We want our own reduction gear for the heavy joints of industrial robots. Robot builders already buy drive components from us, but they go elsewhere for this one. They supply the motor, brake and encoder. The unit has to carry the arm by itself, with no other bearing in the joint. Plan on 20,000 a year.

It must give 412 N m at 15 rpm for 6,000 hours, and survive 2,058 N m for a moment in a crash stop. The arm also puts 1,666 N m of tilt and 5,194 N of thrust on it. The ratio is 121, and the motor is a 1.5 kW servo: 4.77 N m, 3,000 rpm. Lost motion at the arm has to stay under 1 arcmin. Keep it under 12 kg, inside a 210 mm circle and no longer than 85 mm, not counting whatever sits on the motor shaft. It works in dust and oil mist, in any position, and grease must stay in. The robot's cables run past on the outside.

The robot's casting has a 160 mm bore and sixteen M8 holes on a 175 mm circle. The arm centres on a 135 mm pilot and a 47 mm bore, and takes six M14 screws: two opposite each other on an 84 mm circle, and four on a 97 mm circle, 35° to each side of those. The motor shaft is 19 mm with a 6 mm key, and the motor flange brings a seal for a 32 mm track. In house we have presses, plastics moulding, machining, heat treatment, gear cutting and plain grinding, but no profile grinder. Foundries, forges, die casters, sinterers and bearing and seal makers supply us.

# The design

**What the arm asks of the gear**

At 15 rpm the motor turns at 15 × 121 = 1,815 rpm, well inside its 3,000. It must give 412 / 121 = 3.4 N m before losses, so its 4.77 N m allows an efficiency down to 71 %. The crash stop is five times the rated torque and sizes the crank bearings and the carrier's clamping. The lost motion decides the kind of gear: at a radius of 64 mm, 1 arcmin is only 0.019 mm.

**Why lobed discs and not planets**

A planetary gear is the obvious candidate. Inside a 160 mm pilot its ring gear has a pitch radius of about 64 mm. Unground teeth need some 0.06 mm of play, which at that radius is 3.2 arcmin from one mesh.

A cycloid stage avoids this. Two lobed discs swing round inside a ring of pins, many pins share the load, and round pins can be sorted by size to take up play. A single cycloid stage of 121 would need about 121 pins on the 128 mm circle, 3.3 mm apart, so the pins would be very thin. I therefore split the ratio. A 12-tooth pinion drives 36-tooth gears, and 40 pins with 39 lobes do the rest: 1 + 36/12 × 40 = 121 with the case held. The pins are then 10 mm apart and can be 6 mm thick. The 0.06 mm of play in the spur mesh is divided by 40 before it reaches the arm: 0.06 / 27 / 40 rad = 0.19 arcmin.

**Two cranks and what they carry**

Two crankshafts, 36 mm each side of the axis, swing the discs and also take the torque out to the carrier. Three would load each bearing less and last longer, but they need half as many again of the closest parts and leave less room for the posts between the carrier halves. I chose two, also because one of three would lie where the arm's M14 screws go.

In the crash stop each disc passes 1,029 N m. That puts 1,029 / (2 × 0.036) = 14.3 kN of steady force on each eccentric. The crank's own torque of 25.5 N m adds 25.5 / (2 × 0.0013) = 9.8 kN that turns with the throw. With the part along the throw the peak is about 25 kN, against a static rating of 28 kN for sixteen 5 mm rollers running directly on crank and disc.

The crank ends run in 30203 tapered bearings. Their 40 mm cups leave 1.5 mm of wall to the 115 mm main bearing seat. A 47 mm cup would break through it. They see about 19 kN in the crash stop, against 20.

**Carrying the arm**

Two angular-contact ball bearings, 115 × 145 × 13, stand one on each side of the pin ring. Back to back, with 40° contact, their load centres are 36 + 130 × tan 40° = 145 mm apart, so the tilt puts 1,666 / 0.145 = 11.5 kN on each. Face to face the distance would be 73 mm and the load double. Their outer rings also trap the pins endwise.

The output is a carrier with two posts that reach through windows in the discs to a hold flange. Four M12 screws clamp the two. At 130 N m they give about 54 kN each, and 4 × 54 × 0.15 × 39 mm is about 1,260 N m of friction against the flange's 1,029 N m share. Two 8 mm pins locate the halves and back up the friction. They are needed: the tilt's 11.5 kN on the rear bearing crosses this joint too, so, even without the cranks' turning forces, the worst screw sees up to 1.029 / (4 × 0.039) + 11.5 / 4 = 9.5 kN against 54 × 0.15 = 8.1 kN. The pins' share must be worked out before release. Both halves are 42CrMo4 forgings, pinned together before their bearing seats are ground as one. They stay a pair for life.

**Where the gears go**

The spur gears sit in a pocket in the output face. Behind the hold flange they and their circlips would add about 11 mm, giving 87 mm in all, and the seal and the arm's pilot need the output end's length anyway. One spline tooth on each crank has a flat, and one slot in each gear is shallow, so each gear goes on only in time with its crank, and both mesh with the pinion.

The pinion rides on the motor shaft and goes in with the motor. Its 22.5 mm teeth pass through the 26 mm middle bores. It fills the centre, which is acceptable because the cables run outside. There are no cables or hoses in the unit.

**Making lobes and grooves without a profile grinder**

The discs are forged in 16MnCr5, milled, carburised, then ground from their crank bores. The flanks are generated by straight strokes of a dish wheel, twelve to a flank. The wheel cannot reach the hollow roots, so these are milled 0.5 mm deeper, and each flank ends in a straight foot. Because 39 is odd, one disc turned half round serves as the other.

The case is ductile iron, sand cast with its flange. One broach cuts all 40 grooves, and the bearing seats are ground from the grooves. Pins are cropped from 100Cr6 wire, hardened and ground centreless, then sorted in 0.001 mm steps to suit each case and its discs.

The cranks are forged, carburised and ground. Gears and pinion are turned from bar and hobbed. Thrust washers, shims and the preload spacer are blanked, and the shims and spacer are ground to suit each unit.

**Keeping grease in and dust out**

A nitrile lip seal with a dust lip runs on the 135 mm output pilot. An O-ring in the rear spigot seals the robot's bore: 3.53 mm of cord in 2.7 mm of height is a 23 % squeeze. The pinion's motor bore is blind, so grease cannot creep along the shaft past the motor flange's seal. The gear pocket is open toward the arm, which must close it, with liquid gasket on the output face.

**Assembly and service**

Cranks, rollers, discs, washers and cones are built up as one set in a fixture. The carrier stands posts upward. The case with its front outer ring goes over it, then the crank set, the 40 pins and the rear bearing's outer ring and balls. The hold flange closes the stack and is pinned and screwed. Gears and lip seal go in from the front, then the O-ring on the spigot. The pinion comes last.

To open a unit, the two 8 mm pins have pulling threads, two M6 threads jack the hold flange off the posts, and two notches let a puller under the spacer and the rear inner ring.

**Check against the brief**

- Ratio 121: met.
- 412 N m from the motor: to be tested; it needs an efficiency above 71 %.
- Crash stop, 2,058 N m: to be tested. The crank bearings stay inside their static ratings, but the tapered ones by only 1 kN, before preload and uneven sharing, so this torque is for emergencies only. The wider ones named under life must cover both.
- Tilt and thrust: to be tested with the bearing maker, since the main bearings are made to order. Their life under both loads isn't in the sum below and must be worked out from the maker's ratings.
- Life, 6,000 h: missed for the joint as a whole. Each crank bearing alone is estimated at 11,000 h or more at nominal sizes, but the eight taken together come to about 2,300 h at 10 % failures. Before release the crank bearings need at least (6,000 / 2,300)^(3/10) = 1.33 times their dynamic ratings, from wider tapered bearings of the same diameters and from more and longer rollers. Whether these fit in the 85 − 76 = 9 mm of length left, and within the mass, must still be checked. The model does not yet have these wider bearings or the more and longer rollers.
- Lost motion under 1 arcmin: to be tested. The sum is 0.46 arcmin at nominal sizes and an estimated 0.93 at the ends of the size classes. The groove pitch is only as good as the broach, so its error must be measured and added.
- Mass under 12 kg: met, about 10.2 kg with the pinion.
- Size: met, 190 mm across of 210 and 76 mm long of 85, without the pinion.
- Interfaces to casting, arm and motor: met in size, with 160 h7, 135 h7, 47 H7 and 19 H7 seats, though the gear pockets leave only two opposite arcs of the 47 mm bore to centre the arm. The robot builders have still to say whether that is enough.
- Sealing: to be tested.
- 20,000 a year: to be tested. Each disc takes 39 × 2 × 12 = 936 grinding strokes, and there are 40,000 discs: 37 million strokes a year, from which the number of grinders has yet to be worked out. The strokes also leave fine ridges that must flatten in running-in. A profile grinder would remove both weak spots.

design.py (build123d, millimetres) builds the pieces and their assembly, and ends with product, the parts list, where each made piece names the folder of its shop programs. Its other words: bodies: what moves as one, the first standing still; joins: how the copies of a body hold; joints: a tree, each at 0 in the pose drawn; flexible: thin and springy; loops: pins that close a linkage; couples: gears, screws, belts and cables; order: each copy with the way it comes from, and how far; show: about six seconds of the product at work; stands: false if it is held, hung or bolted down; mounted: what a wall, door or bench holds; hosted: borne by the machine named in part_of; part_of: the larger machine; carries: the load of its use; yearly: how many are made in a year; spec: the ratings, loads, sizes and flows of such a product; tolerances: datums, sizes and fits that matter, by piece.

FILE: design.py
"""RV cycloidal reducer joint: 412 N m frame, two cranks, ratio 121."""
import math

from build123d import *


# Heights count from the plane between the two cycloid discs, toward the output face.
OUTPUT_Z = 44
REAR_Z = OUTPUT_Z - 76
LEAD_IN, SMALL_EDGE, ROOT_R = 0.5, 0.3, 0.4
MAIN_PRESS, CONE_PRESS, DOWEL_PRESS = 0.03, 0.01, 0.02  # m6 and N6 seats for the main bearings, m5 for the cones
CUP_PRESS = 0.02  # the middle of N6: the cups pass the whole torque to the carrier and must not shift
SEAT_POSITION = 0.01  # the zone for bearing seats, disc bores and eccentrics: they run without play, so any offset loads the rollers
DRILL_POINT = 140

# Backlash at the output: 0.27 arcmin in the cycloid mesh, 0.19 in the spur mesh, none in cups, rollers and splines; under 1 at the ends of the size classes.
# Pins, rollers, spacer and shims are chosen from the measured parts before anything is pressed in.

# Cycloid stage
PINS, PIN_CIRCLE, THROW = 40, 128, 1.3
LOBES = PINS - 1
GROOVE_D = 6
PIN_PLAY = 0.002  # the pins are sorted in steps of 0.001, to 0.004 under, to suit the case and its discs
PIN_D, PIN_L = GROOVE_D - PIN_PLAY, 21.8
RING_Z = 11  # half the width of the pin ring
DISC_W = RING_Z - 0.1
LOBE_SHIFT, FLANK_GAP = 0.02, 0.001  # the lobes are ground for a smaller pin on a smaller circle, which leaves 0.009 at the tips
FLANK_START, FOOT_L = 36, 0.6  # below this crank angle the hollow flank is ground as a straight foot, which reaches past the pins' path
ROOT_RELIEF = 0.5  # the roots between the feet are milled deeper, for the wheel to run out
SHORTENING = 2 * THROW * PINS / PIN_CIRCLE
LOBE_CIRCLE_R = PIN_CIRCLE / 2 - LOBE_SHIFT
LOBE_PIN_R = PIN_D / 2 - LOBE_SHIFT * math.sqrt(1 - SHORTENING ** 2) + FLANK_GAP
CENTRE_BORE = 26
WINDOW_ROOM = THROW + 0.7  # round each post
CLAMP_HOLE_D, CLAMP_HOLE_R, CLAMP_HOLE_ANGLE = 6.6, 50, 33  # hold the disc while its lobes are cut
TIMING_HOLE_D, TIMING_HOLE_R, TIMING_HOLE_ANGLE = 4, 53, 45  # takes the fixture's dowel, which clocks the two discs half a turn apart

# Spur stage
MODULE, PRESSURE_ANGLE, GEAR_TEETH = 1.5, 20, 36
PINION_TEETH = 12
DEDENDUM, HOB_TIP = 1.25, 0.2  # in modules
SHIFT = 0.5  # plus on the pinion, minus on the gears
BACKLASH = 0.03  # off each wheel's teeth
CRANK_X = MODULE * (GEAR_TEETH + PINION_TEETH) / 2
GEAR_D = MODULE * (GEAR_TEETH + 2 - 2 * SHIFT)
GEAR_TOP_Z = OUTPUT_Z - 5
GEAR_W = 9
GEAR_Z = GEAR_TOP_Z - GEAR_W
RATIO = 1 + GEAR_TEETH / PINION_TEETH * PINS

# Main bearings: angular contact, back to back
MAIN_BORE, MAIN_D, MAIN_W = 115, 145, 13
MAIN_BALLS, MAIN_BALL_D, MAIN_BALL_Z = 40, 8, 7
MAIN_PITCH_D = (MAIN_BORE + MAIN_D) / 2
SHOULDER_Z = RING_Z + MAIN_W
SHOULDER_D = 126  # on both carrier halves
SPACER_D, SPACER_BORE, SPACER_T = 125, MAIN_BORE + 0.9, 2  # ground to suit, 1.8 to 2.2 thick
NOTCH_D, NOTCH_Y = 20, 68  # let a puller's claws under the spacer and the rear inner ring

# Case
FLANGE_D, FLANGE_T = 190, 24
FLANGE_TOP_Z = OUTPUT_Z - 31
FLANGE_Z = FLANGE_TOP_Z - FLANGE_T
PILOT_D = 160  # h7, on both sides of the flange
PILOT_TOP_Z = FLANGE_TOP_Z + 12.5
BODY_D = PILOT_D - 0.4
CASE_TOP_Z = OUTPUT_Z - 7
SPIGOT_Z = FLANGE_Z - 13
CASE_EDGE, CASE_FILLET = 0.7, 1
BOLTS, BOLT_CIRCLE, BOLT_HOLE_D = 16, 175, 9  # ISO 273 medium for M8
CASE_PIN_ANGLE = -2.5 * 360 / BOLTS
ORING_BORE, ORING_CORD = 152, 3.53  # AS568-258
ORING_GROOVE_D, ORING_GROOVE_W, ORING_Z = 154.6, 4.7, FLANGE_Z - 5.5
ORING_LOW_Z, ORING_HIGH_Z = ORING_Z - ORING_GROOVE_W / 2, ORING_Z + ORING_GROOVE_W / 2
SEAL_D = 153
SEAL_W, SEAL_PRESS = 10, 0.5  # ISO 6194 oversize of the rubber-covered rim
SEAL_Z = CASE_TOP_Z - SMALL_EDGE - SEAL_W
DIMPLES, DIMPLE_CIRCLE, DIMPLE_D, DIMPLE_DEPTH = 18, 145, 1.6, 0.6

# Output carrier
OUTPUT_D, OUTPUT_EDGE = 135, 1  # h7
RELIEF_Z = SHOULDER_Z + 1  # clears the main bearing's cage
RECESS_D, RECESS_Z = 47, OUTPUT_Z - 3  # H7
WAIST_D, WAIST_Z, WAIST_EDGE = 38, OUTPUT_Z - 10, 0.8
THROAT_D = 36
THROAT_Z = WAIST_Z - (WAIST_D - THROAT_D) / 2
POCKET_D, CUSP_R, RIM_CUSP_R = 57, 12, 5
POCKET_Z = OUTPUT_Z - 15
OUTPUT_THREAD, OUTPUT_PITCH, OUTPUT_SINK_D = 14, 2, 15  # M14
OUTPUT_THREAD_DEPTH, OUTPUT_DRILL_DEPTH = 18, 24
INNER_BOLT_CIRCLE, OUTER_BOLT_CIRCLE, BOLT_SPREAD = 84, 97, 35
INDEX_HOLE_D, INDEX_HOLE_Y = 6, -30.5
INDEX_HOLE_DEPTH = 10
PLATE_Z = RING_Z + 0.5  # the faces of both carrier halves toward the discs
POST_INNER_R, POST_OUTER_R, POST_HALF_ANGLE, POST_CORNER_R = 23, 50, 40, 6

# The hold flange's fastening
SCREW_D, SCREW_PITCH, SCREW_L = 12, 1.75, 25  # ISO 4762 M12
SCREW_X, SCREW_Y = 15, 36
SCREW_HOLE_D, SCREW_SINK_D, SCREW_SINK_DEPTH = 13.5, 20, 13
SCREW_THREAD_DEPTH, SCREW_DRILL_DEPTH = 21, 25
DOWEL_D, DOWEL_L, DOWEL_HOLE_DEPTH = 8, 24, 14  # ISO 8735 m6, with a thread to pull it by
DOWEL_YS = 43, -41  # unequal, so that the hold flange goes on only as it was ground with its carrier
JACK_D, JACK_PITCH, JACK_Y = 6, 1, 29  # M6 threads over the posts, for jacking the hold flange off

# Crankshafts and their bearings
ECCENTRIC_D, WEB_D, WEB_W = 26, 22, 1.1
ROLLERS, ROLLER_D, ROLLER_L, CAGE_W = 16, 5, 9.5, 10.8  # 24 kN by ISO 281 and 28 kN by ISO 76, against 25 kN at the shock torque
DISC_BORE = ECCENTRIC_D + 2 * ROLLER_D  # the rollers are sorted to run in it without play
JOURNAL_D, CUP_D, CONE_W, CUP_W, TAPER_W = 17, 40, 12, 11, 13.25  # DIN 720 bearing 30203
CUP_SEAT_D, CUP_SHOULDER_D = CUP_D - CUP_PRESS, 34
WASHER_D, WASHER_BORE, WASHER_T = CUP_D - 1.5, JOURNAL_D + 0.9, 1.3  # they overlap the discs, so the crank's ground shoulders set the discs' end float
SHIM_D, SHIM_BORE, SHIM_T = CUP_D - 0.3, 33.5, 1.7  # ground to suit, 1.4 to 1.8 thick
CONE_Z = RING_Z + WASHER_T
JOURNAL_END_Z = CONE_Z + CONE_W
CUP_BACK_Z = CONE_Z + TAPER_W
CUP_CLIP_Z = CUP_BACK_Z + SHIM_T
CUP_CLIP_T, CUP_GROOVE_D, CUP_GROOVE_W = 1.75, 42.5, 1.85  # DIN 472 40 x 1.75
CUP_GROOVE_Z = CUP_CLIP_Z + CUP_CLIP_T - CUP_GROOVE_W / 2
CRANK_TOP_Z = OUTPUT_Z - 1
SPLINE_TEETH, SPLINE_MODULE, SPLINE_D, SPLINE_ROOT_D = 10, 1.25, 14.75, 12  # JIS D 2001 15 x 10 x 1.25
SPLINE_SHIFT = (SPLINE_ROOT_D / SPLINE_MODULE - SPLINE_TEETH) / 2 + DEDENDUM
SPLINE_BORE, SPLINE_SLOT_D = 12.5, 15  # in the gear; the flanks are a push fit without play
MASTER_ANGLE, MASTER_FLAT_R, MASTER_SLOT_D = 90, 6.5, 13.4  # one tooth, square to the throws, has a flat, and one slot is shallow: the gear goes on only in time
SPLINE_Z, NECK_D, NECK_R = GEAR_Z - 2.5, SPLINE_ROOT_D - 0.2, 1  # the neck lets the shaper cutter run out
GEAR_CLIP_T, GEAR_GROOVE_D, GEAR_GROOVE_W = 1, 14.2, 1.1  # DIN 471 15 x 1, groove 14.3 h11
CENTRE_SINK_D, CENTRE_ANGLE = 3.4, 60

# Input pinion. It is supplied loose and keyed to the motor's shaft; here it stands fitted, overlapping both faces of the gears
PINION_L, PINION_W = 100, GEAR_W + 2
PINION_D = MODULE * (PINION_TEETH + 2 + 2 * SHIFT)
PINION_NECK_D, PINION_NECK_L = 15.5, 15  # lets the hob run out
SHANK_D, SHANK_L = 32, 27  # h8, the track of the motor flange's seal; it ends behind the hold flange
STEM_D, STEM_L, STEM_ROOT_R = 20, 70, 2
MOTOR_SHAFT_D, MOTOR_BORE_DEPTH = 19, 24  # H7, for the shaft of a 1.5 kW servomotor; blind, so that no grease passes the seal
KEY_W, KEY_TOP, KEY_L, KEY_RELIEF_D = 6, 12.3, 20, 25.6  # DIN 6885 keyway for a 6 x 6 key
KEY_ROOT_R, KEY_RELIEF_R = 0.5, 0.8  # against cracks in the quench
SET_SCREW_D, SET_SCREW_PITCH, SET_SCREW_L, SET_SCREW_Z = 4, 0.7, 5, 7  # ISO 4026 M4, on the dry side of the seal
PINION_TEETH_Z = PINION_L - PINION_W
PINION_NECK_Z = PINION_TEETH_Z - PINION_NECK_L
PINION_Z = GEAR_Z + (GEAR_W + PINION_W) / 2 - PINION_L

CASE_ANGLE, CLIP_ANGLE, SEAL_ANGLE = -1.75, 35, 1
CRANK_ANGLE = 90 + PINS * CASE_ANGLE


def polar(radius, angle):
    return radius * math.cos(math.radians(angle)), radius * math.sin(math.radians(angle))


SIDES = (1, -1)
CRANK_SPOTS = [(side * CRANK_X, 0) for side in SIDES]
SCREW_SPOTS = [(across * SCREW_X, side * SCREW_Y) for side in SIDES for across in SIDES]
DOWEL_SPOTS = [(0, y) for y in DOWEL_YS]
JACK_SPOTS = [(0, side * JACK_Y) for side in SIDES]
NOTCH_SPOTS = [(0, side * NOTCH_Y) for side in SIDES]
OUTPUT_SPOTS = [polar((OUTER_BOLT_CIRCLE if k else INNER_BOLT_CIRCLE) / 2, side * 90 + k * BOLT_SPREAD) for side in SIDES for k in (-1, 0, 1)]
CLAMP_SPOTS = [polar(CLAMP_HOLE_R, half + side * CLAMP_HOLE_ANGLE) for half in (0, 180) for side in SIDES]
TIMING_SPOT = polar(TIMING_HOLE_R, TIMING_HOLE_ANGLE)
BOLT_SPOTS = [polar(BOLT_CIRCLE / 2, k * 360 / BOLTS) for k in range(BOLTS)]
CASE_PIN_SPOT = polar(BOLT_CIRCLE / 2, CASE_PIN_ANGLE)
PIN_SPOTS = [polar(PIN_CIRCLE / 2, k * 360 / PINS) for k in range(PINS)]
GEAR_GROOVE_ZS = (GEAR_TOP_Z, GEAR_Z - GEAR_GROOVE_W)
FLIP = (180, 0, 0)
UP = (Align.CENTER, Align.CENTER, Align.MIN)
DOWN = (Align.CENTER, Align.CENTER, Align.MAX)


def section(*corners):
    """Half section of a round piece through corners (diameter, z); a third value is the corner's radius or, if negative, its chamfer."""
    with BuildSketch(Plane.XZ) as sketch:
        with BuildLine():
            Polyline([(d / 2, z) for d, z, *_ in corners], close=True)
        make_face()
        for d, z, edge in (c for c in corners if len(c) == 3):
            corner = sketch.vertices().sort_by_distance((d / 2, z, 0))[0]
            fillet(corner, edge) if edge > 0 else chamfer(corner, -edge)
    return sketch.sketch


def blind_hole(d, depth, sink_d):
    """A drilled hole under z = 0, with its countersink and the drill's point."""
    point = d / 2 / math.tan(math.radians(DRILL_POINT / 2))
    with BuildPart() as hole:
        revolve(section((0, 0), (sink_d, 0), (d, (d - sink_d) / 2), (d, -depth), (0, -depth - point)), Axis.Z)
    return hole.part


def tapped_hole(d, pitch, thread_depth, drill_depth, sink_d):
    with BuildPart() as hole:
        add(blind_hole(round(d - pitch, 1), drill_depth, sink_d))
        Cylinder(d / 2, thread_depth, align=DOWN)
    return hole.part


def through_hole(d, low, high, edge):
    """A bore with a lead-in at both mouths."""
    with BuildPart() as hole:
        revolve(section((0, low), (d + 2 * edge, low), (d, low + edge), (d, high - edge), (d + 2 * edge, high), (0, high)), Axis.Z)
    return hole.part


def groove(inner_d, outer_d, z, width):
    return section((inner_d, z), (outer_d, z), (outer_d, z + width), (inner_d, z + width))


def centre_hole():
    with BuildPart() as hole:
        Cone(0, CENTRE_SINK_D / 2, CENTRE_SINK_D / 2 / math.tan(math.radians(CENTRE_ANGLE / 2)), align=DOWN)
    return hole.part


def flank(module, teeth, shift, thinning, low_d, high_d, count=6):
    """Points (radius, angle from the tooth's middle) up an involute flank."""
    pressure = math.radians(PRESSURE_ANGLE)
    base_r = module * teeth / 2 * math.cos(pressure)
    half = (math.pi / 2 + 2 * shift * math.tan(pressure) - thinning / module) / teeth + math.tan(pressure) - pressure
    radii = [(low_d + (high_d - low_d) * k / (count - 1)) / 2 for k in range(count)]
    rolls = [math.acos(min(base_r / r, 1)) for r in radii]
    return [(r, math.degrees(half - math.tan(roll) + roll)) for r, roll in zip(radii, rolls)]


def root_fillet(module, teeth, shift, thinning):
    """Points (radius, angle from the gap's middle) that the hob's rounded tip leaves, from the root circle up to the involute."""
    pressure, pitch_r, tip_r = math.radians(PRESSURE_ANGLE), module * teeth / 2, HOB_TIP * module
    under = (DEDENDUM - shift) * module - tip_r
    aside = math.pi * module / 4 - (DEDENDUM * module - tip_r) * math.tan(pressure) - tip_r / math.cos(pressure) + thinning / 2
    points = []
    for normal in map(math.radians, (90, 65, 45, 30, PRESSURE_ANGLE)):
        along = under / math.tan(normal)
        x, y = along + tip_r * math.cos(normal), pitch_r - under - tip_r * math.sin(normal)
        points.append((math.hypot(x, y), math.degrees(math.atan2(x, y) - (along - aside) / pitch_r)))
    return points


def between_flanks(*curves):
    """The face between a flank, given as curves of (radius, angle), and its mirror image about the x axis."""
    with BuildSketch() as sketch:
        with BuildLine():
            for side in SIDES:
                for curve in curves:
                    Spline([polar(r, side * angle) for r, angle in curve])
            for r, angle in (curves[0][0], curves[-1][-1]):
                ThreePointArc(polar(r, -angle), (r, 0), polar(r, angle))
        make_face()
    return sketch.sketch


def tooth_gap(module, teeth, shift, thinning, tip_d):
    """A hobbed gap on +x, open a little past the tips."""
    root = root_fillet(module, teeth, shift, thinning)
    involute = flank(module, teeth, shift, thinning, 2 * root[-1][0], tip_d + 0.2)
    return between_flanks(root, [root[-1], *((r, 180 / teeth - angle) for r, angle in involute[1:])])


def lobe_point(phase, offset=0):
    """The shortened epicycloid, moved in by the pin's radius less offset. phase is the crank's angle: 0 is the root on +y, 180 the next tip."""
    t = math.radians(phase) / LOBES
    x, y = LOBE_CIRCLE_R * math.cos(t) - THROW * math.cos(PINS * t), LOBE_CIRCLE_R * math.sin(t) - THROW * math.sin(PINS * t)
    nx, ny = LOBE_CIRCLE_R * math.cos(t) - PINS * THROW * math.cos(PINS * t), LOBE_CIRCLE_R * math.sin(t) - PINS * THROW * math.sin(PINS * t)
    inward = (LOBE_PIN_R - offset) / math.hypot(nx, ny)
    return -(y - inward * ny), x - inward * nx


def foot_points(side, offset=0):
    """Top and bottom of the straight foot that runs on, tangent, from the flank on that side of the root on +y."""
    (x, y), (out_x, out_y) = (lobe_point(side * FLANK_START, offset + out) for out in (0, 1))
    return (x, y), (x + side * FOOT_L * (out_y - y), y - side * FOOT_L * (out_x - x))


def root_points():
    """Both ends and the bottom of the relieved root on +y."""
    return foot_points(-1)[1], lobe_point(0, -ROOT_RELIEF), foot_points(1)[1]


def post_outline(room=0):
    """The post on +y, or with room its window in a disc."""
    with BuildSketch() as sketch:
        with BuildLine():
            outer = CenterArc((0, 0), POST_OUTER_R, 90 - POST_HALF_ANGLE, 2 * POST_HALF_ANGLE)
            inner = CenterArc((0, 0), POST_INNER_R, 90 - POST_HALF_ANGLE, 2 * POST_HALF_ANGLE)
            Line(inner @ 0, outer @ 0)
            Line(inner @ 1, outer @ 1)
        make_face()
        fillet(sketch.vertices(), POST_CORNER_R)
        if room:
            offset(amount=room)
    return sketch.sketch


def pocket_outline(middle_d=THROAT_D, cusp_r=CUSP_R):
    """The figure of eight round both spur gears."""
    with BuildSketch() as sketch:
        Circle(middle_d / 2)
        with Locations(CRANK_SPOTS):
            Circle(POCKET_D / 2)
        fillet([v for v in sketch.vertices() if abs(v.Y) > 1 and abs(v.X) > 1], cusp_r)
    return sketch.sketch


def spline_slot(k, low_d):
    """One flank of the gear's slot number k; slot 0 is the shallow master."""
    return flank(SPLINE_MODULE, SPLINE_TEETH, SPLINE_SHIFT, 0, low_d, SPLINE_SLOT_D if k else MASTER_SLOT_D)


def front_cup_bore():
    """The seat of a 30203 cup with its shoulder, from the discs' side outward."""
    with BuildPart() as bore:
        revolve(section((0, PLATE_Z), (CUP_SEAT_D + 2 * SMALL_EDGE, PLATE_Z), (CUP_SEAT_D, PLATE_Z + SMALL_EDGE), (CUP_SEAT_D, CUP_BACK_Z, ROOT_R), (CUP_SHOULDER_D, CUP_BACK_Z),
                        (CUP_SHOULDER_D, POCKET_Z - SMALL_EDGE), (CUP_SHOULDER_D + 2 * SMALL_EDGE, POCKET_Z), (0, POCKET_Z)), Axis.Z)
    return bore.part


def rear_cup_bore():
    """The seat of a 30203 cup with its circlip groove, from the discs' side outward."""
    with BuildPart() as bore:
        add(through_hole(CUP_SEAT_D, PLATE_Z, -REAR_Z, SMALL_EDGE))
        revolve(groove(0, CUP_GROOVE_D, CUP_GROOVE_Z - CUP_GROOVE_W / 2, CUP_GROOVE_W), Axis.Z)
    return bore.part


def eccentric(side):
    near, far = side * WEB_W / 2, side * RING_Z
    with BuildPart() as cam:
        revolve(section((0, near), (ECCENTRIC_D, near), (ECCENTRIC_D, far, -SMALL_EDGE), (0, far)), Axis.Z)
    return cam.part


def flat_ring(outer_d, bore, thickness):
    with BuildPart() as ring:
        with BuildSketch():
            Circle(outer_d / 2)
            Circle(bore / 2, mode=Mode.SUBTRACT)
        extrude(amount=thickness)
    return ring.part


def make_case():
    seat = MAIN_D - MAIN_PRESS
    with BuildPart() as case:
        revolve(section(
            (seat, SPIGOT_Z, -LEAD_IN), (PILOT_D, SPIGOT_Z, -CASE_EDGE),
            (PILOT_D, ORING_LOW_Z, -SMALL_EDGE), (ORING_GROOVE_D, ORING_LOW_Z),  # the groove's edges are broken, to spare the O-ring and the fitter's hand
            (ORING_GROOVE_D, ORING_HIGH_Z), (PILOT_D, ORING_HIGH_Z, -SMALL_EDGE),
            (PILOT_D, FLANGE_Z, CASE_FILLET), (FLANGE_D, FLANGE_Z, -CASE_EDGE), (FLANGE_D, FLANGE_TOP_Z, -CASE_EDGE),
            (PILOT_D, FLANGE_TOP_Z, CASE_FILLET), (PILOT_D, PILOT_TOP_Z), (BODY_D, PILOT_TOP_Z + LEAD_IN), (BODY_D, CASE_TOP_Z, -LEAD_IN),
            (SEAL_D, CASE_TOP_Z, -SMALL_EDGE), (SEAL_D, SEAL_Z, ROOT_R), (seat, SEAL_Z, -LEAD_IN),
            (seat, RING_Z, ROOT_R), (PIN_CIRCLE, RING_Z), (PIN_CIRCLE, -RING_Z), (seat, -RING_Z, ROOT_R)), Axis.Z)
        with Locations(*BOLT_SPOTS, CASE_PIN_SPOT):
            add(through_hole(BOLT_HOLE_D, FLANGE_Z, FLANGE_TOP_Z, SMALL_EDGE), mode=Mode.SUBTRACT)
        with Locations(PIN_SPOTS):  # one broach cuts all the pin grooves, instead of a form wheel
            Cylinder(GROOVE_D / 2, 2 * RING_Z, mode=Mode.SUBTRACT)
            with Locations((0, 0, -RING_Z)):  # the pins' lead-in
                Cone(GROOVE_D / 2 + LEAD_IN, GROOVE_D / 2, LEAD_IN, align=UP, mode=Mode.SUBTRACT)
    return case.part


def make_output_carrier():  # it is pinned to its hold flange before their seats are ground, and the two stay a pair
    seat = MAIN_BORE + MAIN_PRESS
    with BuildPart() as carrier:
        revolve(section(
            (CENTRE_BORE, PLATE_Z), (seat, PLATE_Z, -LEAD_IN), (seat, SHOULDER_Z, ROOT_R), (SHOULDER_D, SHOULDER_Z), (SHOULDER_D, RELIEF_Z, ROOT_R),
            (OUTPUT_D, RELIEF_Z, -LEAD_IN), (OUTPUT_D, OUTPUT_Z, -OUTPUT_EDGE),
            (RECESS_D, OUTPUT_Z, -OUTPUT_EDGE), (RECESS_D, RECESS_Z), (WAIST_D, RECESS_Z, -WAIST_EDGE),
            (WAIST_D, WAIST_Z), (THROAT_D, THROAT_Z), (THROAT_D, POCKET_Z), (CENTRE_BORE, POCKET_Z, -LEAD_IN)), Axis.Z)
        with BuildSketch(Plane.XY.offset(PLATE_Z)):  # posts
            with PolarLocations(0, 2):
                add(post_outline())
        extrude(amount=-2 * PLATE_Z)
        chamfer(carrier.faces().group_by(Axis.Z)[0].edges(), LEAD_IN)
        with BuildSketch(Plane.XY.offset(POCKET_Z)):
            add(pocket_outline())
        extrude(amount=OUTPUT_Z - POCKET_Z, mode=Mode.SUBTRACT)
        with BuildSketch(Plane.XY.offset(RECESS_Z)):
            add(pocket_outline(RECESS_D, RIM_CUSP_R))
        extrude(amount=OUTPUT_Z - RECESS_Z, mode=Mode.SUBTRACT)
        with Locations([(x, y, OUTPUT_Z) for x, y in CRANK_SPOTS]):
            Cone(POCKET_D / 2, POCKET_D / 2 + LEAD_IN, LEAD_IN, align=DOWN, mode=Mode.SUBTRACT)
        with Locations(CRANK_SPOTS):
            add(front_cup_bore(), mode=Mode.SUBTRACT)
        with Locations([(x, y, OUTPUT_Z) for x, y in OUTPUT_SPOTS]):
            add(tapped_hole(OUTPUT_THREAD, OUTPUT_PITCH, OUTPUT_THREAD_DEPTH, OUTPUT_DRILL_DEPTH, OUTPUT_SINK_D), mode=Mode.SUBTRACT)
        with Locations((0, INDEX_HOLE_Y, OUTPUT_Z)):
            add(blind_hole(INDEX_HOLE_D, INDEX_HOLE_DEPTH, INDEX_HOLE_D + 2 * SMALL_EDGE), mode=Mode.SUBTRACT)
        with Locations([Location((x, y, -PLATE_Z), FLIP) for x, y in SCREW_SPOTS]):
            add(tapped_hole(SCREW_D, SCREW_PITCH, SCREW_THREAD_DEPTH, SCREW_DRILL_DEPTH, SCREW_D + 2 * LEAD_IN), mode=Mode.SUBTRACT)
        with Locations([Location((x, y, -PLATE_Z), FLIP) for x, y in DOWEL_SPOTS]):
            add(blind_hole(DOWEL_D - DOWEL_PRESS, DOWEL_HOLE_DEPTH, DOWEL_D + 2 * LEAD_IN), mode=Mode.SUBTRACT)
    return carrier.part


def make_hold_flange():
    seat, shoulder_z = MAIN_BORE + MAIN_PRESS, -SHOULDER_Z - SPACER_T
    with BuildPart() as flange:
        revolve(section(
            (CENTRE_BORE, REAR_Z, -OUTPUT_EDGE), (SHOULDER_D, REAR_Z, -OUTPUT_EDGE), (SHOULDER_D, shoulder_z), (seat, shoulder_z, ROOT_R),
            (seat, -PLATE_Z, -LEAD_IN), (CENTRE_BORE, -PLATE_Z, -LEAD_IN)), Axis.Z)
        with Locations([Location(spot, FLIP) for spot in CRANK_SPOTS]):
            add(rear_cup_bore(), mode=Mode.SUBTRACT)
        with Locations([Location((x, y, REAR_Z), FLIP) for x, y in SCREW_SPOTS]):
            CounterBoreHole(SCREW_HOLE_D / 2, SCREW_SINK_D / 2, SCREW_SINK_DEPTH)
            Cone(SCREW_SINK_D / 2, SCREW_SINK_D / 2 + SMALL_EDGE, SMALL_EDGE, align=DOWN, mode=Mode.SUBTRACT)
        with Locations(DOWEL_SPOTS):
            add(through_hole(DOWEL_D - DOWEL_PRESS, REAR_Z, -PLATE_Z, LEAD_IN), mode=Mode.SUBTRACT)
        with Locations(JACK_SPOTS):
            add(through_hole(JACK_D, REAR_Z, -PLATE_Z, SMALL_EDGE), mode=Mode.SUBTRACT)
        with BuildSketch(Plane.XY.offset(REAR_Z)):
            with Locations(NOTCH_SPOTS):
                Circle(NOTCH_D / 2)
        extrude(amount=shoulder_z - REAR_Z, mode=Mode.SUBTRACT)
    return flange.part


def make_cycloid_disc():  # with an odd number of lobes, the same disc turned half round is its own partner
    with BuildPart() as disc:
        with BuildSketch():
            with BuildLine():
                root = ThreePointArc(*root_points())
                feet = [Line(*foot_points(side)) for side in SIDES]
                lobe = Spline([lobe_point(phase) for phase in range(FLANK_START, 361 - FLANK_START, 360 // PINS)])
                add([curve.edge().rotate(Axis.Z, k * 360 / LOBES) for k in range(1, LOBES) for curve in (root, *feet, lobe)])
            make_face()
        extrude(amount=DISC_W / 2, both=True)
        chamfer(disc.faces().filter_by(Axis.Z).edges(), SMALL_EDGE)
        with BuildSketch():
            with PolarLocations(0, 2):
                add(post_outline(WINDOW_ROOM))
            with Locations(CLAMP_SPOTS):
                Circle(CLAMP_HOLE_D / 2)
            with Locations(TIMING_SPOT):
                Circle(TIMING_HOLE_D / 2)
        extrude(amount=DISC_W / 2, both=True, mode=Mode.SUBTRACT)
        add(through_hole(CENTRE_BORE, -DISC_W / 2, DISC_W / 2, LEAD_IN), mode=Mode.SUBTRACT)
        with Locations(CRANK_SPOTS):
            add(through_hole(DISC_BORE, -DISC_W / 2, DISC_W / 2, SMALL_EDGE), mode=Mode.SUBTRACT)
    return disc.part


def make_ring_pin():
    with BuildPart() as pin:
        Cylinder(PIN_D / 2, PIN_L)
        chamfer(pin.edges().filter_by(GeomType.CIRCLE), SMALL_EDGE)
    return pin.part


def make_crankshaft():
    journal = JOURNAL_D + CONE_PRESS
    with BuildPart() as crank:
        revolve(section(
            (0, -JOURNAL_END_Z), (journal, -JOURNAL_END_Z, -LEAD_IN), (journal, -RING_Z, ROOT_R), (WEB_D, -RING_Z),
            (WEB_D, RING_Z), (journal, RING_Z, ROOT_R), (journal, JOURNAL_END_Z, -LEAD_IN), (NECK_D, JOURNAL_END_Z, NECK_R), (NECK_D, SPLINE_Z),
            (SPLINE_D, SPLINE_Z), (SPLINE_D, CRANK_TOP_Z, -SMALL_EDGE), (0, CRANK_TOP_Z)), Axis.Z)
        for side in SIDES:  # eccentrics, in line with a gap of the spline
            with Locations((side * THROW, 0, 0)):
                add(eccentric(side))
        for z in GEAR_GROOVE_ZS:
            revolve(groove(GEAR_GROOVE_D, JOURNAL_D, z, GEAR_GROOVE_W), Axis.Z, mode=Mode.SUBTRACT)
        with BuildSketch(Plane.XY.offset(SPLINE_Z)):
            with PolarLocations(0, SPLINE_TEETH):
                add(tooth_gap(SPLINE_MODULE, SPLINE_TEETH, SPLINE_SHIFT, 0, SPLINE_D))
            with PolarLocations(MASTER_FLAT_R, 1, MASTER_ANGLE):  # the master tooth's flat
                Rectangle(SPLINE_MODULE, SPLINE_D / 2, align=(Align.MIN, Align.CENTER))
        extrude(amount=CRANK_TOP_Z - SPLINE_Z, mode=Mode.SUBTRACT)
        with Locations((0, 0, CRANK_TOP_Z), Location((0, 0, -JOURNAL_END_Z), FLIP)):
            add(centre_hole(), mode=Mode.SUBTRACT)
    return crank.part


def make_spur_gear():  # the master slot lies in line with a tooth gap, so the gear is in time with either face up
    with BuildPart() as gear:
        revolve(section((SPLINE_BORE, 0, -SMALL_EDGE), (GEAR_D, 0, -SMALL_EDGE), (GEAR_D, GEAR_W, -SMALL_EDGE), (SPLINE_BORE, GEAR_W, -SMALL_EDGE)), Axis.Z)
        with BuildSketch():
            with PolarLocations(0, GEAR_TEETH):
                add(tooth_gap(MODULE, GEAR_TEETH, -SHIFT, BACKLASH, GEAR_D))
            for k in range(SPLINE_TEETH):
                add(between_flanks(spline_slot(k, SPLINE_ROOT_D)), rotation=k * 360 / SPLINE_TEETH)
        extrude(amount=GEAR_W, mode=Mode.SUBTRACT)
    return gear.part


def make_input_pinion():
    with BuildPart() as pinion:
        revolve(section(
            (MOTOR_SHAFT_D, 0, -LEAD_IN), (SHANK_D, 0, -LEAD_IN), (SHANK_D, SHANK_L, -OUTPUT_EDGE), (STEM_D, SHANK_L, STEM_ROOT_R),
            (STEM_D, STEM_L), (PINION_NECK_D, PINION_NECK_Z), (PINION_NECK_D, PINION_TEETH_Z),
            (PINION_D, PINION_TEETH_Z), (PINION_D, PINION_L, -LEAD_IN), (0, PINION_L), (0, MOTOR_BORE_DEPTH), (MOTOR_SHAFT_D, MOTOR_BORE_DEPTH)), Axis.Z)
        revolve(section((0, KEY_L), (KEY_RELIEF_D, KEY_L, KEY_RELIEF_R), (KEY_RELIEF_D, MOTOR_BORE_DEPTH, KEY_RELIEF_R), (0, MOTOR_BORE_DEPTH)), Axis.Z, mode=Mode.SUBTRACT)
        with BuildSketch():
            RectangleRounded(KEY_TOP, KEY_W, KEY_ROOT_R, align=(Align.MIN, Align.CENTER))
        extrude(amount=KEY_L + KEY_RELIEF_R, mode=Mode.SUBTRACT)
        with Locations(Location((0, 0, SET_SCREW_Z), (-90, 0, 0))):
            Cylinder(SET_SCREW_D / 2, SHANK_D, align=UP, mode=Mode.SUBTRACT)
        with Locations((0, 0, PINION_L)):
            add(centre_hole(), mode=Mode.SUBTRACT)
        with BuildSketch(Plane.XY.offset(PINION_TEETH_Z)):
            with PolarLocations(0, PINION_TEETH):
                add(tooth_gap(MODULE, PINION_TEETH, SHIFT, BACKLASH, PINION_D))
        extrude(amount=PINION_W, mode=Mode.SUBTRACT)
    return pinion.part


def make_thrust_washer():  # keeps a roller cage on its eccentric and guides a disc
    return flat_ring(WASHER_D, WASHER_BORE, WASHER_T)


def make_crank_shim():  # chosen to preload the tapered bearings
    return flat_ring(SHIM_D, SHIM_BORE, SHIM_T)


def make_preload_spacer():  # ground to preload the main bearings
    return flat_ring(SPACER_D, SPACER_BORE, SPACER_T)


# Bought parts. A bearing's z runs from the discs outward.
TRACK_PLAY = 0.02  # round balls and tapered rollers
MAIN_LIP_D, MAIN_LIP_T = PIN_CIRCLE + 1, 1.5  # the outer ring's lip traps the pins and lets the discs pass; a puller hooks it through the empty grooves
MAIN_OUTER_LAND_D, MAIN_INNER_LAND_D, MAIN_CAGE_T, MAIN_CAGE_W = 132.4, 127, 1.4, 10
CUP_MOUTH_D, CUP_TRACK_D = 36.4, 31.4  # the ends of the cup's raceway
TAPER_ROLLERS, TAPER_ROLLER_L, TAPER_ROLLER_Z, TAPER_BIG_R, TAPER_SMALL_R = 14, 8, 2.3, 2.8, 2.5
CAGE_T = 2
LIP_D = OUTPUT_D - 1.5  # the seal's lip as moulded; the carrier spreads it


def raceway():
    with BuildPart() as track:
        with Locations((0, 0, MAIN_BALL_Z)):
            Torus(MAIN_PITCH_D / 2, MAIN_BALL_D / 2 + TRACK_PLAY)
    return track.part


def make_main_outer_ring():
    open_d, land_z = MAIN_PITCH_D + MAIN_BALL_D + 0.1, MAIN_BALL_Z - 0.5
    with BuildPart() as ring:
        revolve(section((MAIN_LIP_D, 0), (MAIN_D, 0, -LEAD_IN), (MAIN_D, MAIN_W, -LEAD_IN), (open_d + 2 * LEAD_IN, MAIN_W), (open_d, land_z),
                        (MAIN_OUTER_LAND_D, land_z), (MAIN_OUTER_LAND_D, MAIN_LIP_T), (MAIN_LIP_D, MAIN_LIP_T)), Axis.Z)
        add(raceway(), mode=Mode.SUBTRACT)
    return ring.part


def make_main_inner_ring():  # it stands back from the discs, flush with its carrier half
    open_d, land_z, face_z = MAIN_PITCH_D - MAIN_BALL_D - 0.1, MAIN_BALL_Z + 0.5, PLATE_Z - RING_Z
    with BuildPart() as ring:
        revolve(section((MAIN_BORE, face_z, -LEAD_IN), (open_d - LEAD_IN, face_z), (open_d, land_z), (MAIN_INNER_LAND_D, land_z),
                        (MAIN_INNER_LAND_D, MAIN_W, -SMALL_EDGE), (MAIN_BORE, MAIN_W, -LEAD_IN)), Axis.Z)
        add(raceway(), mode=Mode.SUBTRACT)
    return ring.part


def make_main_ball_set():
    with BuildPart() as balls:
        revolve(groove(MAIN_PITCH_D - MAIN_CAGE_T, MAIN_PITCH_D + MAIN_CAGE_T, MAIN_BALL_Z - MAIN_CAGE_W / 2, MAIN_CAGE_W), Axis.Z)
        with Locations((0, 0, MAIN_BALL_Z)), PolarLocations(MAIN_PITCH_D / 2, MAIN_BALLS, 180 / MAIN_BALLS):
            Sphere(MAIN_BALL_D / 2, rotation=(0, 90, 0))
    return balls.part


def make_roller_set():
    pitch_d = (ECCENTRIC_D + DISC_BORE) / 2
    with BuildPart() as rollers:
        revolve(groove(pitch_d - CAGE_T, pitch_d + CAGE_T, -CAGE_W / 2, CAGE_W), Axis.Z)
        with PolarLocations(pitch_d / 2, ROLLERS, 180 / ROLLERS):
            Cylinder(ROLLER_D / 2, ROLLER_L)
    return rollers.part


def make_taper_cup():
    front = TAPER_W - CUP_W
    with BuildPart() as cup:
        revolve(section((CUP_MOUTH_D, front), (CUP_D, front, -SMALL_EDGE), (CUP_D, TAPER_W, -LEAD_IN), (CUP_TRACK_D, TAPER_W)), Axis.Z)
    return cup.part


def make_taper_cone():  # with its rollers and cage
    ribs_and_track = (28.6, 0), (28.6, 1.8), (25.2, 1.8), (22.9, 9.6), (24.2, 10.1), (24.2, CONE_W)
    cage = (31.2, 1.3), (32.6, 1.3), (28.8, 11.4), (27.4, 11.4)
    cup_angle = math.atan((CUP_MOUTH_D - CUP_TRACK_D) / 2 / CUP_W)
    half_angle = math.atan((TAPER_BIG_R - TAPER_SMALL_R) / TAPER_ROLLER_L)
    track_r = CUP_MOUTH_D / 2 - (TAPER_ROLLER_Z - TAPER_W + CUP_W) * math.tan(cup_angle)
    roller_r = track_r - TAPER_BIG_R * math.cos(half_angle) / math.cos(cup_angle) - TRACK_PLAY
    with BuildPart() as cone:
        revolve(section((JOURNAL_D, 0, -LEAD_IN), *ribs_and_track, (JOURNAL_D, CONE_W, -LEAD_IN)), Axis.Z)
        revolve(section(*cage), Axis.Z)
        with PolarLocations(0, TAPER_ROLLERS, 180 / TAPER_ROLLERS), Locations(Location((roller_r, 0, TAPER_ROLLER_Z), (0, math.degrees(half_angle - cup_angle), 0))):
            Cone(TAPER_BIG_R, TAPER_SMALL_R, TAPER_ROLLER_L, align=UP)
    return cone.part


def circlip(groove_d, thickness, back, lug_d, hole_d, gap, outside):
    """A DIN 471 (outside) or DIN 472 ring as it sits in its groove, open toward +x. It tapers from back to half that width."""
    r, way, lug_y = groove_d / 2, 1 if outside else -1, (gap + lug_d) / 2 - SMALL_EDGE
    edge_r, edge_x = r + way * 3 * back / 4, -way * back / 4
    with BuildPart() as ring:
        with BuildSketch():
            with Locations((edge_x if outside else 0, 0)):
                Circle(max(r, edge_r))
            with Locations((0 if outside else edge_x, 0)):
                Circle(min(r, edge_r), mode=Mode.SUBTRACT)
            with Locations([(math.sqrt((r + way * (lug_d / 2 + 0.1)) ** 2 - lug_y ** 2), side * lug_y) for side in SIDES]):
                Circle(lug_d / 2)
                Circle(hole_d / 2, mode=Mode.SUBTRACT)
            Rectangle(groove_d, gap, align=(Align.MIN, Align.CENTER), mode=Mode.SUBTRACT)
        extrude(amount=thickness)
    return ring.part


def make_gear_circlip():
    return circlip(GEAR_GROOVE_D, GEAR_CLIP_T, back=2.2, lug_d=3.5, hole_d=1.7, gap=1.6, outside=True)


def make_cup_circlip():
    return circlip(CUP_GROOVE_D, CUP_CLIP_T, back=3.9, lug_d=5.8, hole_d=2.5, gap=7, outside=False)


def make_lip_seal():
    top, web, lip_z = SEAL_W, SEAL_W - 2.5, 2.8
    face = (SEAL_D, top - 0.6), (SEAL_D - 1.2, top), (142.4, top), (141.8, top - 0.5), (140, top - 0.5), (139.2, top - 0.1), (137.6, top - 0.1), (OUTPUT_D, top - 0.4)
    lips = (OUTPUT_D, top - 0.9), (137.4, web), (137.4, 5), (LIP_D, lip_z), (LIP_D, 2.4), (137.6, 0.8), (140, 0.8)
    rim = (SEAL_D - 2, 0), (SEAL_D + SEAL_PRESS, 2), (SEAL_D + SEAL_PRESS, top - 1.5)
    hollow = (140, web, 1), (148.6, web, 1), (148.6, 0)
    with BuildPart() as seal:
        revolve(section(*rim, *face, *lips, *hollow), Axis.Z)
        with Locations((0, 0, lip_z)):  # garter spring
            Torus(70.3, 1)
        with Locations((0, 0, top)), PolarLocations(DIMPLE_CIRCLE / 2, DIMPLES):
            Hole(DIMPLE_D / 2, DIMPLE_DEPTH)
    return seal.part


def make_o_ring():  # stretched into its groove
    with BuildPart() as ring:
        Torus((ORING_GROOVE_D + ORING_CORD) / 2, ORING_CORD / 2)
    return ring.part


def make_carrier_screw():
    head_d, key, key_depth = 18, 10, 6.6
    with BuildPart() as screw:
        revolve(section((0, -SCREW_L), (SCREW_D, -SCREW_L, -0.6), (SCREW_D, 0), (head_d, 0), (head_d, SCREW_D, -1), (0, SCREW_D)), Axis.Z)
        with BuildSketch(Plane.XY.offset(SCREW_D)):
            RegularPolygon(key / 2, 6, major_radius=False)
        extrude(amount=-key_depth, mode=Mode.SUBTRACT)
    return screw.part


def make_set_screw():
    key, key_depth = 2, 2.3
    with BuildPart() as screw:
        Cylinder(SET_SCREW_D / 2, SET_SCREW_L, align=DOWN)
        chamfer(screw.edges().sort_by(Axis.Z)[0], LEAD_IN)
        with BuildSketch():
            RegularPolygon(key / 2, 6, major_radius=False)
        extrude(amount=-key_depth, mode=Mode.SUBTRACT)
    return screw.part


def make_locating_pin():
    thread_d, pitch, thread_depth, drill_depth, sink_d = 5, 0.8, 8, 12, 5.3
    with BuildPart() as pin:
        Cylinder(DOWEL_D / 2, DOWEL_L, align=UP)
        chamfer(pin.edges().filter_by(GeomType.CIRCLE), DOWEL_D / 10)
        with Locations(Location((0, 0, 0), FLIP)):
            add(tapped_hole(thread_d, pitch, thread_depth, drill_depth, sink_d), mode=Mode.SUBTRACT)
    return pin.part


MID_Z = -PINION_Z  # the height of the discs' middle plane above the pinion's foot
THROW_X, THROW_Y = polar(THROW, CRANK_ANGLE)


def place(x=0, y=0, z=0, turn=0, side=1):
    """A place in the reducer; side -1 gives its twin on the rear side of the discs, upside down."""
    return Location((x, y, MID_Z + side * z), (0, 0, turn)) * Rot(90 - 90 * side, 0, 0)

if __name__ == "__main__":
    disc, ring_pin, crank, gear = make_cycloid_disc(), make_ring_pin(), make_crankshaft(), make_spur_gear()
    washer, shim, rollers, cone, cup = make_thrust_washer(), make_crank_shim(), make_roller_set(), make_taper_cone(), make_taper_cup()
    outer_ring, inner_ring, balls = make_main_outer_ring(), make_main_inner_ring(), make_main_ball_set()
    gear_clip, cup_clip, screw, dowel = make_gear_circlip(), make_cup_circlip(), make_carrier_screw(), make_locating_pin()
    crank_ends = [(x, side) for x, _ in CRANK_SPOTS for side in SIDES]
    at_case, at_pinion = place(turn=CASE_ANGLE), place(z=PINION_Z, turn=180 / PINION_TEETH)
    assembly = Compound(children=[
        at_case * make_case(),  # Case-1
        place() * make_output_carrier(),  # Output carrier-1
        place() * make_hold_flange(),  # Hold flange-1
        *[place(side * THROW_X, side * THROW_Y, side * RING_Z / 2, 90 - 90 * side) * disc for side in SIDES],  # Cycloid disc
        *[at_case * Pos(x, y) * ring_pin for x, y in PIN_SPOTS],  # Ring pin
        *[place(x, y, turn=CRANK_ANGLE) * crank for x, y in CRANK_SPOTS],  # Crankshaft
        *[place(x, y, GEAR_Z, CRANK_ANGLE + MASTER_ANGLE) * gear for x, y in CRANK_SPOTS],  # Spur gear
        *[place(x, y, z, CLIP_ANGLE) * gear_clip for x, y in CRANK_SPOTS for z in (GEAR_TOP_Z, GEAR_Z - GEAR_CLIP_T)],  # Gear circlip
        *[place(x + side * THROW_X, side * THROW_Y, RING_Z / 2, side=side) * rollers for x, side in crank_ends],  # Roller set
        *[place(x, 0, RING_Z, side=side) * washer for x, side in crank_ends],  # Thrust washer
        *[place(x, 0, CONE_Z, side=side) * cone for x, side in crank_ends],  # Taper cone
        *[place(x, 0, CONE_Z, side=side) * cup for x, side in crank_ends],  # Taper cup
        *[place(x, y, CUP_BACK_Z, side=-1) * shim for x, y in CRANK_SPOTS],  # Crank shim
        *[place(x, y, CUP_CLIP_Z, 90, -1) * cup_clip for x, y in CRANK_SPOTS],  # Cup circlip
        *[place(z=RING_Z, side=side) * outer_ring for side in SIDES],  # Main outer ring
        *[place(z=RING_Z, side=side) * balls for side in SIDES],  # Main ball set
        *[place(z=RING_Z, side=side) * inner_ring for side in SIDES],  # Main inner ring
        place(z=-SHOULDER_Z - SPACER_T) * make_preload_spacer(),  # Preload spacer-1
        *[place(x, y, -REAR_Z - SCREW_SINK_DEPTH, side=-1) * screw for x, y in SCREW_SPOTS],  # Carrier screw
        *[place(x, y, -PLATE_Z - DOWEL_L / 2) * dowel for x, y in DOWEL_SPOTS],  # Locating pin
        place(z=SEAL_Z, turn=SEAL_ANGLE) * make_lip_seal(),  # Lip seal-1
        place(z=ORING_Z) * make_o_ring(),  # O-ring-1
        at_pinion * make_input_pinion(),  # Input pinion-1
        at_pinion * Location((0, MOTOR_SHAFT_D / 2 + SET_SCREW_L, SET_SCREW_Z), (-90, 0, 0)) * make_set_screw(),  # Set screw-1
    ])


def copies(name, *numbers):
    return [f"{name}-{k}" for k in numbers]


def put(names, way, travel):
    return {"put": names, "from": [0, 0, way], "travel": travel}


def thread(d, pitch, spot, start, end):
    return {"male": False, "d": d, "pitch": pitch, "from": [*spot, start], "to": [*spot, end]}


def close_seats(d, points, **more):
    return {"features": [{"at": list(point), "d": d, "size": "JS6", "position": SEAT_POSITION} for point in points], **more}


RATED_TORQUE, SHOCK_TORQUE, TILT, THRUST = 412, 2058, 1666, 5194  # N m and N, at the output
MOTOR_TORQUE = 4.77  # N m, a servomotor of 1.5 kW at 3000 rpm
Z = [0, 0, 1]
ALL, FRONT, REAR = (1, 2, 3, 4), (1, 3), (2, 4)
RING_PINS = copies("Ring pin", *range(1, PINS + 1))
# The main bearings, roller sets and lip seal are no stock sizes: bearing and seal makers supply them to order.
MAIN_BEARING = f"angular contact ball bearing {MAIN_BORE} x {MAIN_D} x {MAIN_W}, 40 deg, separable"
TAPER_BEARING = "tapered roller bearing 30203"  # 20 kN dynamic and static, against 19 kN at the shock torque; the largest that fits inside the main bearings
GEAR_STEEL = "case-hardening steel 16MnCr5"
CARRIER_STEEL = "alloy steel 42CrMo4"  # the forgings are quenched and tempered to 30 HRC before they are machined

product = {
    "name": "RV cycloidal reducer joint, 412 N m, ratio 121",
    "yearly": 20000,
    "pieces": {
        "Case": {"folder": "case", "material": "ductile iron", "finish": "bare iron, matt steel grey"},
        "Output carrier": {"folder": "output_carrier", "material": CARRIER_STEEL, "finish": "bright ground steel", "threads": [
            *[thread(OUTPUT_THREAD, OUTPUT_PITCH, spot, OUTPUT_Z, OUTPUT_Z - OUTPUT_THREAD_DEPTH) for spot in OUTPUT_SPOTS],
            *[thread(SCREW_D, SCREW_PITCH, spot, -PLATE_Z, SCREW_THREAD_DEPTH - PLATE_Z) for spot in SCREW_SPOTS]]},
        "Hold flange": {"folder": "hold_flange", "material": CARRIER_STEEL, "finish": "bright steel", "threads": [thread(JACK_D, JACK_PITCH, spot, REAR_Z, -PLATE_Z) for spot in JACK_SPOTS]},
        "Cycloid disc": {"folder": "cycloid_disc", "material": GEAR_STEEL, "finish": "steel"},
        "Ring pin": {"folder": "ring_pin", "material": "bearing steel 100Cr6", "finish": "steel"},
        "Crankshaft": {"folder": "crankshaft", "material": GEAR_STEEL, "finish": "steel"},
        "Spur gear": {"folder": "spur_gear", "material": GEAR_STEEL, "finish": "steel"},
        "Input pinion": {"folder": "input_pinion", "material": GEAR_STEEL, "finish": "steel", "threads": [
            {"male": False, "d": SET_SCREW_D, "pitch": SET_SCREW_PITCH, "from": [0, SHANK_D / 2, SET_SCREW_Z], "to": [0, MOTOR_SHAFT_D / 2, SET_SCREW_Z]}]},
        "Thrust washer": {"folder": "thrust_washer", "material": "steel C45", "finish": "steel"},
        "Crank shim": {"folder": "crank_shim", "material": "spring steel", "finish": "steel"},
        "Preload spacer": {"folder": "preload_spacer", "material": "steel C45", "finish": "steel"},
        "Main outer ring": {"bought": MAIN_BEARING, "material": "bearing steel 100Cr6", "finish": "steel"},
        "Main ball set": {"bought": MAIN_BEARING, "material": "bearing steel 100Cr6", "finish": "steel", "grams": 90},
        "Main inner ring": {"bought": MAIN_BEARING, "material": "bearing steel 100Cr6", "finish": "steel"},
        "Taper cone": {"bought": TAPER_BEARING, "material": "bearing steel 100Cr6", "finish": "steel", "grams": 50},
        "Taper cup": {"bought": TAPER_BEARING, "material": "bearing steel 100Cr6", "finish": "steel", "grams": 30},
        "Roller set": {"bought": "needle roller and cage bearing K 26 x 36 x 11", "material": "bearing steel 100Cr6", "finish": "steel", "grams": 29},
        "Gear circlip": {"bought": "circlip DIN 471 15 x 1", "material": "spring steel", "finish": "blackened steel", "flexible": True},
        "Cup circlip": {"bought": "circlip DIN 472 40 x 1.75", "material": "spring steel", "finish": "blackened steel", "flexible": True},
        "Lip seal": {"bought": f"radial shaft seal {OUTPUT_D} x {SEAL_D} x {SEAL_W}, NBR on steel, with dust lip", "material": "rubber NBR", "finish": "black rubber", "grams": 60},
        "O-ring": {"bought": f"ORING {ORING_BORE}x{ORING_CORD}", "material": "rubber NBR", "finish": "black rubber"},
        "Carrier screw": {"bought": f"ISO4762 M{SCREW_D}x{SCREW_L}", "finish": "blackened steel"},  # class 12.9, tightened to 130 N m with threadlocker
        "Locating pin": {"bought": f"hardened dowel pin ISO 8735 {DOWEL_D} x {DOWEL_L}, with pulling thread", "material": "bearing steel 100Cr6", "finish": "steel"},
        "Set screw": {"bought": f"ISO4026 M{SET_SCREW_D}x{SET_SCREW_L}", "finish": "blackened steel"},  # tightened onto the motor's shaft, with threadlocker
    },
    "bodies": {
        "case": ["Case-1", *RING_PINS, *copies("Main outer ring", 1, 2), "Lip seal-1", "O-ring-1"],
        "carrier": ["Output carrier-1", "Hold flange-1", "Preload spacer-1", *copies("Main inner ring", 1, 2), *copies("Main ball set", 1, 2), *copies("Carrier screw", *ALL),
                    *copies("Locating pin", 1, 2), *copies("Taper cup", *ALL), *copies("Crank shim", 1, 2), *copies("Cup circlip", 1, 2)],
        **{f"crank {k}": [f"Crankshaft-{k}", f"Spur gear-{k}", *(c for name in ("Gear circlip", "Roller set", "Thrust washer", "Taper cone") for c in copies(name, 2 * k - 1, 2 * k))] for k in (1, 2)},
        "disc 1": ["Cycloid disc-1"],
        "disc 2": ["Cycloid disc-2"],
        "pinion": ["Input pinion-1", "Set screw-1"],
    },
    "joins": [
        *[[ring, "Case-1", "press"] for ring in (*copies("Main outer ring", 1, 2), "Lip seal-1")],
        ["Main inner ring-1", "Output carrier-1", "press"], ["Main inner ring-2", "Hold flange-1", "press"],
        *[[pin, half, "press"] for pin in copies("Locating pin", 1, 2) for half in ("Output carrier-1", "Hold flange-1")],
        *[[cup, half, "press"] for half, ends in (("Output carrier-1", FRONT), ("Hold flange-1", REAR)) for cup in copies("Taper cup", *ends)],
        *[[f"Taper cone-{k}", f"Crankshaft-{(k + 1) // 2}", "press"] for k in ALL],
    ],
    # Carrier and hold flange are screwed together while their pin holes are drilled out and reamed through both; they stay a pair, and neither is replaced alone.
    "tolerances": {
        "together": [["Output carrier", "Hold flange"]],
        "Output carrier": close_seats(CUP_SEAT_D, [(*spot, CUP_BACK_Z - CUP_W / 2) for spot in CRANK_SPOTS]),
        "Hold flange": close_seats(CUP_SEAT_D, [(*spot, CUP_W / 2 - CUP_BACK_Z) for spot in CRANK_SPOTS]),
        "Cycloid disc": close_seats(DISC_BORE, [(*spot, 0) for spot in CRANK_SPOTS], datums=[[0, (CENTRE_BORE / 2 + POST_INNER_R) / 2, -DISC_W / 2], *([*spot, 0] for spot in CRANK_SPOTS)]),
        "Crankshaft": close_seats(ECCENTRIC_D, [(side * THROW, 0, side * RING_Z / 2) for side in SIDES]),
        "Case": close_seats(MAIN_D - MAIN_PRESS, [(0, 0, side * (RING_Z + MAIN_W / 2)) for side in SIDES],
                            datums=[[*polar(BOLT_CIRCLE / 2, 180 / BOLTS), FLANGE_Z], [0, 0, RING_Z + MAIN_W / 2]]),
    },
    # The reducer is sold without a motor, brake, encoder or cable, so it has no drives: the robot's servomotor carries and turns the pinion.
    "joints": [
        {"name": "output", "type": "hinge", "on": "case", "moves": "carrier", "at": [0, 0, MID_Z], "axis": Z},
        *[{"name": f"crank {k}", "type": "hinge", "on": "carrier", "moves": f"crank {k}", "at": [x, y, MID_Z], "axis": Z} for k, (x, y) in enumerate(CRANK_SPOTS, 1)],
        *[{"name": f"disc {k}", "type": "hinge", "on": "crank 1", "moves": f"disc {k}", "at": [CRANK_X + side * THROW_X, side * THROW_Y, MID_Z + side * RING_Z / 2], "axis": Z} for k, side in enumerate(SIDES, 1)],
        # The motor's bearings carry the pinion and hold it endwise.
        {"name": "input", "type": "hinge", "on": "case", "moves": "pinion", "at": [0, 0, MOTOR_BORE_DEPTH / 2], "axis": Z, "hosted": True},
    ],
    "loops": [{"between": [f"disc {k}", "crank 2"], "at": [-CRANK_X + side * THROW_X, side * THROW_Y, MID_Z + side * RING_Z / 2], "axis": Z} for k, side in enumerate(SIDES, 1)],
    # With the case held, the pinion turns RATIO times and each crank, seen from the carrier, PINS times backward for one turn of the output.
    "couples": [
        *[{"follows": f"crank {k}", "drive": "input", "ratio": -PINS / RATIO, "between": [f"Spur gear-{k}", "Input pinion-1"]} for k in (1, 2)],
        {"follows": "output", "drive": "crank 1", "ratio": -1 / PINS, "between": ["Ring pin-3", "Cycloid disc-1"]},
    ],
    "order": [
        {"group": "crank set", "steps": [
            {"put": copies("Crankshaft", 1, 2)},  # stood on their splines in a fixture with a rest for the first disc, both master flats the same way
            put(copies("Roller set", *REAR), -1, 30), put(["Cycloid disc-2"], -1, 30),
            put(copies("Thrust washer", *REAR), -1, 20), put(copies("Taper cone", *REAR), -1, 20),  # the cones keep this side on while the set is turned over
            put(copies("Roller set", *FRONT), 1, 50), put(["Cycloid disc-1"], 1, 50),  # the discs' timing holes on opposite sides
            put(copies("Thrust washer", *FRONT), 1, 40), put(copies("Taper cone", *FRONT), 1, 40)]},
        {"group": "pin ring", "steps": [{"put": ["Case-1"]}, put(["Main outer ring-1"], 1, 35)]},
        {"group": "rear half", "steps": [
            {"put": ["Hold flange-1"]},
            put(copies("Cup circlip", 1, 2), -1, 15), put(copies("Crank shim", 1, 2), 1, 25), put(copies("Taper cup", *REAR), 1, 25),
            put(["Preload spacer-1"], 1, 25), put(["Main inner ring-2"], 1, 25)]},
        {"group": "input", "steps": [{"put": ["Input pinion-1"]}, {"put": ["Set screw-1"], "from": [*polar(1, 90 + 180 / PINION_TEETH), 0], "travel": 10}]},
        {"put": ["Output carrier-1"]},  # posts upward
        put(copies("Taper cup", *FRONT), -1, 45),
        put(["Main inner ring-1"], -1, 45), put(["Main ball set-1"], -1, 45),
        put(["@pin ring"], -1, 60),
        put(["@crank set"], -1, 80),  # the cones settle in the front cups, which centre cranks and discs for the pins
        put(RING_PINS, -1, 45),
        put(["Main outer ring-2"], -1, 25), put(["Main ball set-2"], -1, 25),  # the balls lie in the outer ring's track until the rear half comes down
        put(["@rear half"], -1, 30),
        put(copies("Locating pin", 1, 2), -1, 40),
        put(copies("Carrier screw", *ALL), -1, 45),
        put(copies("Gear circlip", 2, 4), 1, 20), put(copies("Spur gear", 1, 2), 1, 20), put(copies("Gear circlip", 1, 3), 1, 15),  # each gear's shallow slot on its crank's flat
        put(["Lip seal-1"], 1, 25),
        put(["O-ring-1"], -1, 25),
        put(["@input"], -1, 70),
    ],
    "show": [
        {"move": {"input": 4 * RATIO}, "seconds": 2},
        {"move": {"input": 180 * RATIO}, "seconds": 4},
    ],
    "carries": [{"on": ["Output carrier-1"], "newtons": THRUST}],
    "spec": {
        "size": [FLANGE_D, FLANGE_D, None],
        "grams": 9300 + 300,
        "mates": [["Case-1", f"PCD {BOLT_CIRCLE}"], ["Output carrier-1", f"M{OUTPUT_THREAD}"]],
        "loads": [{"joint": "output", "newton_metres": SHOCK_TORQUE},
                  {"on": "Output carrier-1", "newtons": TILT / (OUTPUT_D / 2000), "way": [0, 0, -1], "at": [0, OUTPUT_D / 2, MID_Z + OUTPUT_Z]}],  # the tilting moment as one force on the rim
        "work": [{"drive": "input", "by": "motor", "out": "output", "travel": 360 / RATIO, "newtons": 1000 * RATED_TORQUE, "rated": 1000 * MOTOR_TORQUE}],
    },
    "stands": False,
    "mounted": ["Case-1"],
    "part_of": "industrial robot axis with its servomotor",
}
